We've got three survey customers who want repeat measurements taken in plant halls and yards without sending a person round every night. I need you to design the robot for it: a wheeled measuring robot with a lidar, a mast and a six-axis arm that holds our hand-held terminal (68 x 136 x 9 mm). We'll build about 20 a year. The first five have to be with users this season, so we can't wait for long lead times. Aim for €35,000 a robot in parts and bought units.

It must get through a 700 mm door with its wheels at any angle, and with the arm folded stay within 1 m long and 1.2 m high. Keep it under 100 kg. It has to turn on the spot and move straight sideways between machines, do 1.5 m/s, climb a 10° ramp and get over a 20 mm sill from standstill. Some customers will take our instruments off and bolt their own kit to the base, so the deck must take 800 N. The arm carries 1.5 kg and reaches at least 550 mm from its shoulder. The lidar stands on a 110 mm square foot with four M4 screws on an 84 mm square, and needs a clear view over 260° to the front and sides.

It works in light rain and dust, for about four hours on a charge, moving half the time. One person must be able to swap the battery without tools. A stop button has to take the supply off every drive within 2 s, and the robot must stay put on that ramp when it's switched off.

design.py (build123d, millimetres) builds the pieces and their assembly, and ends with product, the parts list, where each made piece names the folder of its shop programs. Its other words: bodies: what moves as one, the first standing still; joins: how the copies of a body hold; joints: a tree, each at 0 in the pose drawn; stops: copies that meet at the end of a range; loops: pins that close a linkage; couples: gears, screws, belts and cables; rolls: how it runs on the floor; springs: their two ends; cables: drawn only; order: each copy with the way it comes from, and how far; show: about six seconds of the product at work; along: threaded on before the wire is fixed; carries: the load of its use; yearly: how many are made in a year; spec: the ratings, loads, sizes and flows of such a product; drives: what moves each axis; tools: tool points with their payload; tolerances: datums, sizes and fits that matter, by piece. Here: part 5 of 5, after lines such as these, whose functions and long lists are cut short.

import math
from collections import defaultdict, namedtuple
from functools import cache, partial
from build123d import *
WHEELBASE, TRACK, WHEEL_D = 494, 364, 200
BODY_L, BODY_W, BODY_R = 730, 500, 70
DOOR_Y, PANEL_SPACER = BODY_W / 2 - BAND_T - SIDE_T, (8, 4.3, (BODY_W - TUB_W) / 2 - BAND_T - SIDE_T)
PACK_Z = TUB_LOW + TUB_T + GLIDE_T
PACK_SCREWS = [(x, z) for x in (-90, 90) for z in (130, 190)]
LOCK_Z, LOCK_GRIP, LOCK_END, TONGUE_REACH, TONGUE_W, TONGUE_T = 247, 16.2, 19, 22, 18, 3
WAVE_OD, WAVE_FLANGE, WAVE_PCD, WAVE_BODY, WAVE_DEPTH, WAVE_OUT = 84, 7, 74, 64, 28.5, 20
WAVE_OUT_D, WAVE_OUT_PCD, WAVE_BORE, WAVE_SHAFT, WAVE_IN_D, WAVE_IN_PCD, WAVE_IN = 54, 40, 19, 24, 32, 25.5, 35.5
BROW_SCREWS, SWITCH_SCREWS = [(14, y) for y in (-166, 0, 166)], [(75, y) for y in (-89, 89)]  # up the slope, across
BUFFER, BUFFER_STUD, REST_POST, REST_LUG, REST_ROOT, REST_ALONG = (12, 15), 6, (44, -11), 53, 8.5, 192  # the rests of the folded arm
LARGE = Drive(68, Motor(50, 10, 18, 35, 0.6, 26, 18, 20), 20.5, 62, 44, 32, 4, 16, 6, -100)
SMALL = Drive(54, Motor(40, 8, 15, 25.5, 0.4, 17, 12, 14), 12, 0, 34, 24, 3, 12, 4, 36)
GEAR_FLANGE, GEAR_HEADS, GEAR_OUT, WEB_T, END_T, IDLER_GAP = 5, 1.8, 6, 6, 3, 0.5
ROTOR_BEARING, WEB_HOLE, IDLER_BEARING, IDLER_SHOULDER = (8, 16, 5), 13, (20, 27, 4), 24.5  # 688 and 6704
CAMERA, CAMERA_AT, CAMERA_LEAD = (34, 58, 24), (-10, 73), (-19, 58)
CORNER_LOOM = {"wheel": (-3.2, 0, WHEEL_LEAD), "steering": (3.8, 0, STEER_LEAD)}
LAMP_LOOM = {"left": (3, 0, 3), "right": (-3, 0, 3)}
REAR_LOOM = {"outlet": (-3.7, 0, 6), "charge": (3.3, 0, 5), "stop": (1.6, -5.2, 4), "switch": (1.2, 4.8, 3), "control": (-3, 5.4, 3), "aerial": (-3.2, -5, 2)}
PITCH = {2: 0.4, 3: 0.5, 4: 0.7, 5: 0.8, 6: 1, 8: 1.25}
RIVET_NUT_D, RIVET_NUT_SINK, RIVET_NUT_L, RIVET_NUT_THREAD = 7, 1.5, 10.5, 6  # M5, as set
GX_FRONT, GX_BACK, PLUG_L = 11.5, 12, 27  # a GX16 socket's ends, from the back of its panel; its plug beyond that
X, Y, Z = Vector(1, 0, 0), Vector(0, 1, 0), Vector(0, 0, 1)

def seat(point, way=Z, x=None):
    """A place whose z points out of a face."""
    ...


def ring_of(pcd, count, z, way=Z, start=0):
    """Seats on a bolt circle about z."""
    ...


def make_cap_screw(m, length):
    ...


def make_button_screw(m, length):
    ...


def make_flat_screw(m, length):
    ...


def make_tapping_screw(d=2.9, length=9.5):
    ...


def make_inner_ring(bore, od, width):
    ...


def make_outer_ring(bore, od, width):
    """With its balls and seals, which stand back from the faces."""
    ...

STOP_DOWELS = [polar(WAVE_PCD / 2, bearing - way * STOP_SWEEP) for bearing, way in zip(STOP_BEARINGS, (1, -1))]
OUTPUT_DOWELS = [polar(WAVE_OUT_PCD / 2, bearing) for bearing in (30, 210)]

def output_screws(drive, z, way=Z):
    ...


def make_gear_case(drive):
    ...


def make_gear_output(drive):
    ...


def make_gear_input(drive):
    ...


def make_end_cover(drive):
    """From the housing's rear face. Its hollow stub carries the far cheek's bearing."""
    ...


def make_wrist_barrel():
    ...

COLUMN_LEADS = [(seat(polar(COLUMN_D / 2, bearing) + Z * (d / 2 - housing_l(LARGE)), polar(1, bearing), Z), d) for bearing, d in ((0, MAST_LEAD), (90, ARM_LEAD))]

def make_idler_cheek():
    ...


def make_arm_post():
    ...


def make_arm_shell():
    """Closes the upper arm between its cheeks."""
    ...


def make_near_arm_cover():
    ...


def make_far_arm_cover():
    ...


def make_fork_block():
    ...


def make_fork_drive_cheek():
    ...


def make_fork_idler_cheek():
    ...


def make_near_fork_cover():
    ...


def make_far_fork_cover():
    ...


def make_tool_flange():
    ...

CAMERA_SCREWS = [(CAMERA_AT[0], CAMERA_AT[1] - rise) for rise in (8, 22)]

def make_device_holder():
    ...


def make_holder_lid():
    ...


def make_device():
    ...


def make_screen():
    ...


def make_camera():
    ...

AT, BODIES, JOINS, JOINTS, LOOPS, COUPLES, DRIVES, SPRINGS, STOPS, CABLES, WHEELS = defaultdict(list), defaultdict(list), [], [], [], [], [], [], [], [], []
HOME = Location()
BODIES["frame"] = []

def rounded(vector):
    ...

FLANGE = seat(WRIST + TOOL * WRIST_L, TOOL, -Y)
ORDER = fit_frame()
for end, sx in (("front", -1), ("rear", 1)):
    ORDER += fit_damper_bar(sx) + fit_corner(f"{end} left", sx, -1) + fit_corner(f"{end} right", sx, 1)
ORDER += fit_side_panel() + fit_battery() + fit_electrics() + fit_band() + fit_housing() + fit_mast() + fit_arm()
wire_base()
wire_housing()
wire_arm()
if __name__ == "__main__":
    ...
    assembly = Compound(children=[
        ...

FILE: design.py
        *[at * make_gear_case(SMALL) for at in AT["Small reducer case"]],  # Small reducer case
        *[at * make_gear_output(SMALL) for at in AT["Small reducer output"]],  # Small reducer output
        *[at * make_gear_input(SMALL) for at in AT["Small reducer input"]],  # Small reducer input
        *[at * make_fork_block() for at in AT["Fork block"]],  # Fork block
        *[at * make_wrist_barrel() for at in AT["Wrist barrel"]],  # Wrist barrel
        *[at * make_end_cover(SMALL) for at in AT["Small end cover"]],  # Small end cover
        *[at * make_fork_drive_cheek() for at in AT["Fork drive cheek"]],  # Fork drive cheek
        *[at * make_fork_idler_cheek() for at in AT["Fork idler cheek"]],  # Fork idler cheek
        *[at * make_inner_ring(*IDLER_BEARING) for at in AT["Bearing 6704 inner ring"]],  # Bearing 6704 inner ring
        *[at * make_outer_ring(*IDLER_BEARING) for at in AT["Bearing 6704 outer ring"]],  # Bearing 6704 outer ring
        *[at * make_near_fork_cover() for at in AT["Near fork cover"]],  # Near fork cover
        *[at * make_far_fork_cover() for at in AT["Far fork cover"]],  # Far fork cover
        *[at * make_tool_flange() for at in AT["Tool flange"]],  # Tool flange
        *[at * make_arm_post() for at in AT["Arm post"]],  # Arm post
        *[at * make_arm_shell() for at in AT["Arm shell"]],  # Arm shell
        *[at * make_idler_cheek() for at in AT["Idler cheek"]],  # Idler cheek
        *[at * make_near_arm_cover() for at in AT["Near arm cover"]],  # Near arm cover
        *[at * make_far_arm_cover() for at in AT["Far arm cover"]],  # Far arm cover
        *[at * make_device_holder() for at in AT["Device holder"]],  # Device holder
        *[at * make_device() for at in AT["Device"]],  # Device
        *[at * make_screen() for at in AT["Device screen"]],  # Device screen
        *[at * make_holder_lid() for at in AT["Holder lid"]],  # Holder lid
        *[at * make_camera() for at in AT["Camera"]],  # Camera
        *[at * make_button_screw(4, 10) for at in AT["Button screw M4x10"]],  # Button screw M4x10
        *[at * make_button_screw(4, 12) for at in AT["Button screw M4x12"]],  # Button screw M4x12
        *[at * make_button_screw(4, 8) for at in AT["Button screw M4x8"]],  # Button screw M4x8
        *[at * make_button_screw(5, 12) for at in AT["Button screw M5x12"]],  # Button screw M5x12
        *[at * make_button_screw(5, 16) for at in AT["Button screw M5x16"]],  # Button screw M5x16
        *[at * make_button_screw(5, 20) for at in AT["Button screw M5x20"]],  # Button screw M5x20
        *[at * make_cap_screw(2, 6) for at in AT["Cap screw M2x6"]],  # Cap screw M2x6
        *[at * make_cap_screw(3, 16) for at in AT["Cap screw M3x16"]],  # Cap screw M3x16
        *[at * make_cap_screw(3, 30) for at in AT["Cap screw M3x30"]],  # Cap screw M3x30
        *[at * make_cap_screw(3, 8) for at in AT["Cap screw M3x8"]],  # Cap screw M3x8
        *[at * make_cap_screw(4, 12) for at in AT["Cap screw M4x12"]],  # Cap screw M4x12
        *[at * make_cap_screw(4, 16) for at in AT["Cap screw M4x16"]],  # Cap screw M4x16
        *[at * make_cap_screw(4, 25) for at in AT["Cap screw M4x25"]],  # Cap screw M4x25
        *[at * make_cap_screw(5, 14) for at in AT["Cap screw M5x14"]],  # Cap screw M5x14
        *[at * make_cap_screw(6, 16) for at in AT["Cap screw M6x16"]],  # Cap screw M6x16
        *[at * make_cap_screw(6, 25) for at in AT["Cap screw M6x25"]],  # Cap screw M6x25
        *[at * make_cap_screw(8, 25) for at in AT["Cap screw M8x25"]],  # Cap screw M8x25
        *[at * make_flat_screw(3, 10) for at in AT["Flat screw M3x10"]],  # Flat screw M3x10
        *[at * make_flat_screw(3, 12) for at in AT["Flat screw M3x12"]],  # Flat screw M3x12
        *[at * make_flat_screw(3, 16) for at in AT["Flat screw M3x16"]],  # Flat screw M3x16
        *[at * make_flat_screw(3, 8) for at in AT["Flat screw M3x8"]],  # Flat screw M3x8
        *[at * make_flat_screw(4, 12) for at in AT["Flat screw M4x12"]],  # Flat screw M4x12
        *[at * make_flat_screw(4, 16) for at in AT["Flat screw M4x16"]],  # Flat screw M4x16
        *[at * make_flat_screw(4, 20) for at in AT["Flat screw M4x20"]],  # Flat screw M4x20
        *[at * make_flat_screw(4, 8) for at in AT["Flat screw M4x8"]],  # Flat screw M4x8
        *[at * make_flat_screw(5, 16) for at in AT["Flat screw M5x16"]],  # Flat screw M5x16
        *[at * make_tapping_screw(2.9, 16) for at in AT["Holder screw"]],  # Holder screw
        *[at * make_tapping_screw(2.2, 6.5) for at in AT["Lamp screw"]],  # Lamp screw
        *[at * make_tapping_screw() for at in AT["Tapping screw"]],  # Tapping screw
    ])


def made(material, finish, *names):
    return {name: {"folder": name.lower().replace(" ", "_"), "material": material, "finish": finish} for name in names}


def thread(place, d, length, male=False, pitch=None):
    """Runs from a seat into the piece."""
    return {"male": male, "d": d, "pitch": pitch or PITCH[d], "from": rounded(place.position), "to": rounded((place * Pos(0, 0, -length)).position)}


def bought(name, material, finish, grams, threads=()):
    return {"bought": name, "material": material, "finish": finish, "grams": grams, **({"threads": list(threads)} if threads else {})}


def motor_parts(size, name, grams):
    parts = (("stator", "laminated silicon steel", "steel"), ("windings", "copper, potted", "copper"), ("rotor", "steel ring with neodymium magnets", "nickel"))
    return {f"{size} {part}": bought(name, material, finish, g) for (part, material, finish), g in zip(parts, grams)}


def reducer_parts(size, drive, name, grams):
    return {f"{size} reducer case": bought(name, "alloy steel" if drive.sunk else "aluminium, steel ring gear", "grey steel", grams[0]),
            f"{size} reducer output": bought(name, "alloy steel", "bright steel", grams[1], [thread(p, drive.out_m, 8) for p in output_screws(drive, GEAR_OUT)]),
            f"{size} reducer input": bought(name, "alloy steel", "bright steel", grams[2])}


def nut(name, d, pitch, height, grams, material="brass"):
    return bought(name, material, "nickel", grams, [thread(Pos(0, 0, height), d, height, pitch=pitch)])


BLACK, GLOSS, WHITE, ANODISED, BARE, PRINTED = "#141416 paint", "#0c0e14 paint", "#e6e2e0 paint", "#1b1b1d anodised", "aluminium", "#1d1d1f plastic"
WAVE, DAMPER = "strain wave reducer, hollow unit 17, 50 to 1, 16 N m, bore 19, M4 flanges", "coil-over damper 110 mm, stroke 20, 12 x 24 eyes, with threaded collar, bump stop, helper spring and spring 5.5 x 33 x 50 free, 95 N/mm"
HUB_MOTOR, LIDAR, LOCK = "frameless outer-rotor torque motor 112 x 40, 48 V 350 W, 21 N m, with Hall sensors", "spinning lidar, 64 lines, 12 V 18 W, on its heat-sink foot", "cam lock 19 x 16 for a 3 mm cam, quarter turn, held by its wafers"
STOP, DEVICE_NAME = "mushroom stop switch for a 16 mm hole, latching, two NC contacts 60 V 2 A, IP65, potted on its lead", "hand-held measuring terminal with its own cell"
BLADES = "two-pole blade connector 60 V 60 A, floating contacts"
GX_THREAD, GX_RING = [thread(Pos(0, 0, GX_FRONT), 16, GX_FRONT, True, 1)], [thread(HOME, 16, 5, pitch=1)]
STANDARDS = {"Cap": "ISO4762", "Button": "ISO7380", "Flat": "ISO10642"}
PIECES = {
    **made("mild steel S235", BLACK, "Tub half", "Cross tube", "Spine tube", "End tube", "Tie tube", "Side plate", "Door frame", "Battery door"),
    **made("mild steel S235", "zinc steel", "Lock tongue"),
    **made("aluminium 5052-H32", BARE, "Shelf", "Lid post"),
    **made("aluminium 5052-H32", WHITE, "Band end", "Band strip", "Side panel", "Door panel"),
    **made("aluminium 5052-H32", GLOSS, "Deck", "Left side", "Right side", "Hatch", "Nose", "Tail", "Lid"),
    **made("aluminium 6063-T6", ANODISED, "Rail"),
    **made("aluminium 6061-T6", BLACK, "Mast leg", "Mast foot", "Mast top"),
    **made("aluminium 6061-T6", ANODISED, "Pivot bracket", "Swing arm", "Steering carrier", "Steering cap", "Leg plate", "Leg", "Floor plate", "Arm foot", "Arm column", "Turntable", "Shoulder barrel",
           "Elbow barrel", "Wrist barrel", "Drive cheek", "Idler cheek", "Forearm", "Wrist housing", "Fork block", "Fork drive cheek", "Fork idler cheek"),
    **made("aluminium 6061-T6", BARE, "Rotor hub", "Stator carrier", "Rim", "Outer cover", "Inner cover", "Arm post", "Large end cover", "Small end cover", "Tool flange"),
    **made("aluminium 7075-T6", BARE, "Large rotor shaft", "Small rotor shaft"),
    **made("stainless steel 420", "stainless steel", "Pivot pin", "Damper pin", "Damper bar"),
    **made("steel C45", "zinc steel", "Axle"),
    **made("steel C45", BLACK, "Axle clamp"),
    **made("PA12", PRINTED, "Lamp bezel", "Rear panel", "Cable sleeve", "Camera cradle", "Arm pod", "Arm shell", "Near arm cover", "Far arm cover", "Near fork cover", "Far fork cover", "Marker saddle", "Device holder", "Holder lid"),
    **made("acrylic", "#f8fcff plastic", "Lamp lens"),
    **made("FR4", "green", "Controller board", "Lamp board", "Encoder board", "Joint board"),
    **{name: {"bought": f"{STANDARDS[name.split()[0]]} {name.split()[2]}", "finish": "stainless steel" if name.startswith("Button") else "blackened steel"} for name in AT if " screw M" in name},
    **{f"Bearing {size} {ring} ring": {"bought": f"BEARING {size}"} for size in (6004, 6003, 688) for ring in ("inner", "outer")},
    **{f"Bearing 6704 {ring} ring": bought("thin section ball bearing 6704, 20 x 27 x 4, sealed", "bearing steel", "bright steel", 3) for ring in ("inner", "outer")},
    "Press nut M4": {"bought": "CLINCH M4"}, "Press nut M5": {"bought": "CLINCH M5"}, "Lock nut": {"bought": "ISO10511 M4"}, "Dowel": {"bought": "ISO2338 5x16"},
    "Stud": {"bought": "STUD M4x12"}, "White stud": {"bought": "STUD M4x12", "finish": WHITE}, "Long white stud": {"bought": "STUD M4x16", "finish": WHITE},  # their flush heads are left off
    "Foot dowel": {"bought": "ISO2338 4x16"},
    "Diamond pin": bought("diamond dowel pin 5 m6 x 16, head 4.96 x 7, hardened and ground", "hardened steel", "bright steel", 2),
    "Stop dowel": bought("hardened dowel pin ISO 8734 5 x 18", "hardened steel", "bright steel", 2.7),
    "Waist dowel": bought("hardened dowel pin ISO 8734 4 x 12", "hardened steel", "bright steel", 1.2),
    "Stop sleeve": bought("spacer sleeve 4.3 x 8 x 8, steel", "mild steel", "zinc steel", 2.2),
    "Panel spacer": bought("spacer sleeve 4.3 x 8 x 4, aluminium", "aluminium", BARE, 0.4),
    "Top spacer": bought("spacer sleeve 12.2 x 16 x 29, nylon", "PA6", "black plastic", 2.8),
    "Low spacer": bought("spacer sleeve 12.2 x 16 x 6, nylon", "PA6", "black plastic", 0.6),
    "Shim": bought("shim ring DIN 988 6 x 12 x 0.5", "spring steel", "bright steel", 0.3),
    "Buffer": bought("buffer 12 x 15 with an M3 x 6 stud, polyurethane 90 Shore A", "polyurethane", "black rubber", 2.6, [thread(HOME, 3, BUFFER_STUD, True)]),
    "Glide": bought("self-adhesive wear angle 20 x 20 x 2, cut to 436, UHMW-PE", "UHMW-PE", "white plastic", 30),
    "Lamp potting": bought("two-part potting resin for electronics, polyurethane, 60 Shore A, 0.6 W/mK", "polyurethane rubber", "black rubber", 55),
    "Door gasket": bought("self-adhesive EPDM foam strip 6 x 3, laid as a frame", "foam rubber", "black rubber", 3),
    "Hatch gasket": bought("self-adhesive EPDM foam strip 16 x 3, laid as a frame and punched", "foam rubber", "black rubber", 5),
    "Rivet nut": bought("blind rivet nut M5, countersunk head, sheet 1.5-4, steel", "zinc steel", "zinc steel", 1.6, [thread(Pos(0, 0, RIVET_NUT_THREAD - RIVET_NUT_L), 5, RIVET_NUT_THREAD)]),
    "Washer": bought("thick washer DIN 7349 M4, 12 x 1.6, hardened steel", "steel C45", "zinc steel", 1.2),
    "Tapping screw": {"bought": "TAPPING 2.9x9.5"}, "Holder screw": {"bought": "TAPPING 2.9x16", "finish": "blackened steel"}, "Insert": {"bought": "INSERT M3x6"},
    "Lamp screw": {"bought": "TAPPING 2.2x6.5"}, "Encoder magnet": {"bought": "MAGNET 6x2.5"}, "Gland": {"bought": "GLAND M12", "finish": "black plastic"},
    "Gland nut": nut("gland nut M12 x 1.5", 12, 1.5, 4, 3),
    "Panel nut M16": nut("panel nut M16 x 1", 16, 1, 3, 3),
    "Socket nut": nut("panel nut M16 x 1 for a GX16 socket", 16, 1, 2, 1.4),
    "Lock ring nut": nut("panel nut M19 x 1", 19, 1, 3, 3),
    "Antenna nut": nut("panel nut 1/4-36 for an SMA socket", 6.3, 0.7, 2, 0.5),
    "Bush": bought("flanged plain bush 12 x 14 x 12, flange 20, plastic", "filled pa6 with solid lubricant", "dark grey plastic", 0.94),
    "Circlip": bought("shaft circlip DIN 471 12 x 1, groove 11.5 x 1.1", "spring steel", "blackened spring steel", 0.5),
    "Key": bought("parallel key DIN6885 A 6 x 6 x 14, steel C45", "steel C45", "bright steel", 3.6),
    "Slot nut": bought("sliding T-nut M5 for a 6 mm slot", "mild steel", "zinc steel", 6.4, [thread(Pos(0, 0, 0.9), 5, 5.9)]),
    "Standoff": {"bought": "STANDOFF M3x10"},
    "Stub liner": bought("plain nylon bush 13 x 15 x 7.5", "PA6", "white plastic", 0.4),
    "Lead liner": bought("slit rubber cable bush 2.5 x 11 x 11", "rubber", "black rubber", 1.2),
    "Axle liner": bought("rubber cable bush 7 x 9 x 10", "rubber", "black rubber", 0.3),
    "Motor lead bush": bought("rubber cable bush 5 x 8 x 10", "rubber", "black rubber", 0.4),
    **{name: bought(f"push-in membrane grommet with a tapered lip, hole 20, panel 3, pierced for {len(loom)} leads", "rubber", "black rubber", 3.5) | {"flexible": True}
       for name, loom in (("Grommet", CORNER_LOOM), ("Lamp grommet", LAMP_LOOM), ("Rear grommet", REAR_LOOM))},
    "Cap seal": bought("sealing ring 15 x 21 x 3, single lip, nbr", "rubber", "black rubber", 1.3),
    "Wheel coupler": bought("waterproof in-line motor connector, 3 x 30 A peak and 9 signal contacts, moulded on its cable", "TPU", "black plastic", 16),
    "Payload coupler": bought("in-line connector pair 60 V 15 A with signal contacts, on its cable", "PA6", "#e0b030 plastic", 8),
    "Shaft seal": bought("rotary shaft seal 20 x 35 x 7, type A, nbr", "rubber", "black rubber", 10),
    "Tyre": bought("solid rubber tyre 200 x 68 for a 134 rim", "rubber", "black rubber", 1200),
    "Hub stator": bought(HUB_MOTOR, "laminated silicon steel", "steel", 1020),
    "Hub windings": bought(HUB_MOTOR, "copper, varnished", "copper", 260),
    "Magnet ring": bought(HUB_MOTOR, "steel ring with neodymium magnets", "nickel", 500),
    "Wheel encoder ring": bought("ring magnet 44 x 34 x 4, twelve poles on its face, neodymium", "neodymium", "nickel", 18),
    "Steering encoder ring": bought("ring magnet 22 x 16 x 6, magnetised across, neodymium", "neodymium", "nickel", 8),
    **motor_parts("Steering", "frameless torque motor 60 x 10, bore 33, 0.5 N m, 48 V 100 W, with Hall sensors", (76, 60, 46)),
    **motor_parts("Large", "frameless torque motor 50 x 10, bore 26, 0.38 N m at 5.8 A, 24 V winding", (57, 30, 32)),
    **motor_parts("Small", "frameless torque motor 40 x 8, bore 17, 0.1 N m, 24 V", (36, 21, 18)),
    "Strain wave housing": bought(WAVE, "alloy steel", "grey steel", 680),
    "Strain wave output": bought(WAVE, "bearing steel", "bright steel", 200, [thread(p, 4, 9) for p in ring_of(WAVE_OUT_PCD, 6, WAVE_OUT)]),
    "Strain wave input": bought(WAVE, "alloy steel", "bright steel", 120, [thread(p, 3, 6) for p in ring_of(WAVE_IN_PCD, 3, -WAVE_IN, -Z)]),
    **reducer_parts("Large", LARGE, "strain wave reducer, flat unit 17, 62 x 26.5, 100 to 1, 27 N m mean and 37 peak, with crossed roller output bearing", (328, 120, 12)),
    **reducer_parts("Small", SMALL, "planetary reducer 40, two stages, 36 to 1, 4 N m, sealed, with crossed roller output bearing", (70, 45, 5.5)),
    # The collar is drawn as part of the body, and set for the robot's own weight; the helper spring keeps the spring seated when the wheel hangs
    "Damper body": bought(DAMPER, "aluminium", ANODISED, 60),
    "Damper rod": bought(DAMPER, "steel", "chrome", 65),
    "Damper spring": bought(DAMPER, "spring steel", "#b02018 paint", 105),
    "Helper spring": bought(DAMPER, "spring steel", "#b02018 paint", 15),
    "Bump stop": bought(DAMPER, "polyurethane", "yellow plastic", 1.5),
    "Battery": bought("lithium iron phosphate battery pack 48 V 24 Ah with grips, protection board and thermistor", "cells in a steel case", "#2a2c30 paint", 11500,
                      [thread(seat((x, DOOR_Y, z - PACK_Z), Y), 5, 12) for x, z in PACK_SCREWS]),
    "Battery plug": bought(BLADES, "PBT", "black plastic", 90),
    "Battery blade": bought(BLADES, "copper", "copper", 24),
    "Lock barrel": bought(LOCK, "zinc die-cast", "chrome", 18, [thread(HOME, 19, 16, True, 1)]),
    "Lock plug": bought(LOCK, "zinc die-cast", "chrome", 14, [thread(seat((0, 0, -LOCK_END), -Z), 4, 8)]),
    "Stop button": bought(STOP, "PA6", "yellow plastic", 12, [thread(HOME, 16, 14, True, 1)]),
    "Stop button head": bought(STOP, "PC", "red plastic", 6),
    "Main switch": bought("latching push switch 16 mm, 60 V 2 A, IP65, potted on its lead", "stainless steel", "stainless steel", 14, [thread(HOME, 16, 14, True, 1)]),
    **{name: bought(f"GX16 panel socket, {contacts} female contacts, 125 V, 5 A each, potted on its lead", "zinc die-cast", "nickel", 12, GX_THREAD) for name, contacts in (("Payload socket", 10), ("Charge socket", 4))},
    "Arm socket": bought("GX16 panel socket, 8 female contacts, 125 V, 5 A each", "zinc die-cast", "nickel", 12, GX_THREAD),
    **{name: bought(f"GX16 cable plug with cable clamp, {pins} pins, 5 A each", "zinc die-cast", "nickel", 18, GX_RING) for name, pins in (("Payload plug", 10), ("Arm plug", 8))},
    "Socket cap": bought("screw-on dust cap for a GX16 socket", "zinc die-cast", "nickel", 6, GX_RING),
    "Servo driver": bought("two-channel servo driver 48 V, 15 A and 30 A peak a channel, CAN, dynamic braking", "aluminium case", ANODISED, 430),
    "Contactor": bought("sealed DC contactor 60 V 100 A with a mirror contact, coil 48 V 2 W", "PBT", "black plastic", 190),
    "Safety relay": bought("two-channel safety relay 48 V with feedback loop: one contact at once, three after 1 s", "PBT", "yellow plastic", 140),
    "Fuse box": bought("fuse box 58 V with a minus bar: main fuse 50 A, self-resetting breakers 10, 7.5 and 2 A", "PBT", "black plastic", 140),
    "Radio receiver": bought("2.4 GHz remote control receiver 5 V, S.BUS, with an aerial socket", "ABS", "black plastic", 18),
    "Radio antenna": bought("stub antenna 2.4 GHz, 26 mm, on an SMA bulkhead socket", "TPE", "black plastic", 7, [thread(HOME, 6.3, 10, True, 0.7)]),
    "Computer": bought("fanless computer 12 V 45 W with two CAN ports", "aluminium case", "grey aluminium", 1400),
    "Router": bought("Wi-Fi, mobile and satellite router 12 V 10 W", "aluminium case", "grey aluminium", 450),
    "Lidar interface": bought("lidar interface box 12 V", "aluminium case", "grey aluminium", 110),
    "Arm supply": bought("DC converter 48 to 24 V, limited to 6.3 A, with isolated enable input, output diode and brake chopper", "aluminium case", BARE, 620),
    "Standby supply": bought("DC backup supply 48 to 6 V, limited to 0.5 A, with a protected 20 Wh cell", "aluminium case", BARE, 210),
    "Logic supply": bought("DC converter 48 to 12 V, 8 A, with enable input", "aluminium case", BARE, 200),
    "Fuse block": bought("blade fuse block 58 V, four ways", "PBT", "black plastic", 80),
    "Inertial sensor": bought("inertial sensor 5 V, USB", "aluminium case", "#d86a1c paint", 45),
    "Network switch": bought("Ethernet switch 12 V 4 W, eight ports", "aluminium case", "grey aluminium", 320, [thread(Pos(0, y), 4, 9) for _, y in SWITCH_SCREWS]),
    "Fan": bought("axial fan 60 x 60 x 25, 12 V 1.8 W, 38 m3/h, with threaded frame", "PBT", "black plastic", 55, [thread(seat((x, y, 0), -Z), 4, 25) for x in (-25, 25) for y in (-25, 25)]),
    "Depth camera": bought("stereo depth camera 90 x 25 x 25, USB", "aluminium case", "grey aluminium", 72),
    "Lidar foot": bought(LIDAR, "aluminium", BARE, 420),
    "Lidar window": bought(LIDAR, "PC", "#08080a plastic", 200),
    "Lidar cap": bought(LIDAR, "aluminium", BARE, 110),
    "Lidar plug": bought(LIDAR, "TPU", "black plastic", 25),
    "Antenna": bought("rod antenna 177 mm on an SMA bulkhead socket", "TPE", "black plastic", 28, [thread(HOME, 6.3, 10, True, 0.7)]),
    "Satellite antenna": bought("helical satellite antenna on an SMA bulkhead socket", "ASA", "black plastic", 40, [thread(HOME, 6.3, 10, True, 0.7)]),
    "Marker": bought("reflective tracking marker 13 mm on a post with an M3 steel stud", "PA6", "white plastic", 2, [thread(HOME, 3, 6, True)]),
    "Device": bought(DEVICE_NAME, "PC", "black plastic", 170),
    "Device screen": bought(DEVICE_NAME, "glass", "#a9c4ec plastic", 15),
    "Camera": bought("small USB camera 5 V", "PC", "#222224 plastic", 60, [thread(seat((x - CAMERA_AT[0], y - CAMERA_AT[1], 0), -Z), 3, 6) for x, y in CAMERA_SCREWS]),
}


def steered(*angles):
    return {f"{corner} steer": angle for corner, angle in zip(("front left", "front right", "rear left", "rear right"), angles)}


ON_THE_SPOT = round(math.degrees(math.atan2(WHEELBASE, TRACK)), 1)
product = {
    "name": "Four-wheel-steered measuring robot with lidar, mast and six-axis arm",
    "yearly": 20,
    "pieces": PIECES,
    "bodies": dict(BODIES),
    "joins": JOINS,
    "joints": JOINTS,
    "stops": STOPS,
    "loops": LOOPS,
    "couples": COUPLES,
    "springs": SPRINGS,
    "drives": DRIVES,
    "tools": [{"on": "Tool flange-1", "at": rounded(FLANGE.position), "payload_kg": 1.5}],
    "rolls": {"along": [-1, 0, 0], "wheels": WHEELS},
    # 48 V, 50 A: battery, blade plug, fuse box with the minus bar. The pack is charged through the capped rear socket (10 A, two contacts a pole).
    # 48 V for the drives, 50 A: contactor to four two-channel drivers (15 A, 30 A peak a channel), and back to the minus bar, 6 mm2 each.
    #   Each driver feeds its corner's hub motor and sensors (7 mm cable, three cores of 1.5 mm2, through the steering axis) and its steering motor and sensors (5 mm cable).
    # 48 V for the controller and the safety relay, 2 A, through the main switch. The controller makes 12 V, 0.5 A for both lamp boards and 5 V for the receiver.
    #   CAN runs from the computer through the controller to the four drivers; the computer and the last driver end it with 120 ohms.
    # The stop: the button's two contacts go to the safety relay, which also watches the contactor's mirror contact. Its first contact tells the controller at once:
    #   wheels and arm are braked, and the wheels are steered into a cross, in which the base can't roll and the strain wave gears hold them.
    #   After 1 s the other three cut the contactor's coil with the drivers' precharge, and both poles of the arm converter's enable: all fourteen drives are then without supply.
    # Switching off parks the same way: the controller bridges the main switch with a transistor, reads that the switch has opened, and drops its own supply once the wheels are crossed.
    # 48 V payload outlet, 7.5 A, two contacts a pole: rear socket to the housing's fuse block, which feeds the three converters.
    #   Its other contacts carry CAN, the main switch's enable for the 12 V converter, and the safety relay's pair for the 24 V converter.
    # 24 V, 6.3 A: the arm, through the socket in the tail, two contacts a pole, with a CAN port of the computer's for itself. Supply and CAN run from board to board: waist, shoulder, elbow,
    #   forearm roll, pitch, spin; the last board's jumper ends the bus. Each board reads its encoder and drives its motor: 5.8 A rated and 7.9 A peak in the large joints,
    #   2.1 A peak in the small ones. These are phase currents at a few volts: lifting 1.5 kg at full reach draws about 125 W, and the computer plans within the converter's 150.
    # 6 V, 0.5 A: the standby supply feeds only the encoders and turn counters on the arm's boards, on two cores of its own with a two-way plug at each board,
    #   and from its own cell while the pack is out. They go on counting their rotors' turns,
    #   so the joints' zeros are set only once: the stops set the first three,
    #   and a square laid on fork and flange the last three.
    # 12 V, 8 A: computer, lidar, router, network switch, fan. Depth camera and inertial sensor hang on the computer's USB, the lid's antennas on the router, the rear one on the receiver.
    "cables": CABLES,
    "order": ORDER,
    "show": [
        {"light": True, "move": {"roll": 500}, "seconds": 1.5},
        {"move": {**steered(-ON_THE_SPOT, ON_THE_SPOT, ON_THE_SPOT, -ON_THE_SPOT), "shoulder": 70, "elbow": 60}, "seconds": 1.2},
        {"move": {**steered(90, 90, 90, 90), "waist": 60, "shoulder": 110, "elbow": 100, "pitch": 20}, "seconds": 1.2},
        {"move": {"waist": -60, "forearm roll": 60, "pitch": -30, "spin": -90}, "seconds": 1.5},
        {"move": {**steered(0, 0, 0, 0), "waist": 0, "shoulder": 0, "elbow": 0, "forearm roll": 0, "pitch": 0, "spin": 0}, "seconds": 1.5},
    ],
    "tolerances": {"together": [["Arm foot", "Mast top"], ["Arm foot", "Arm column"]]},  # the foot, screwed to each in turn, is the jig for their dowel holes
    "carries": [{"on": ["Rail-1", "Rail-2"], "newtons": 800}],
    "spec": {"grams": 80000, "size": [None, BODY_W, None], "volts": 48},
}
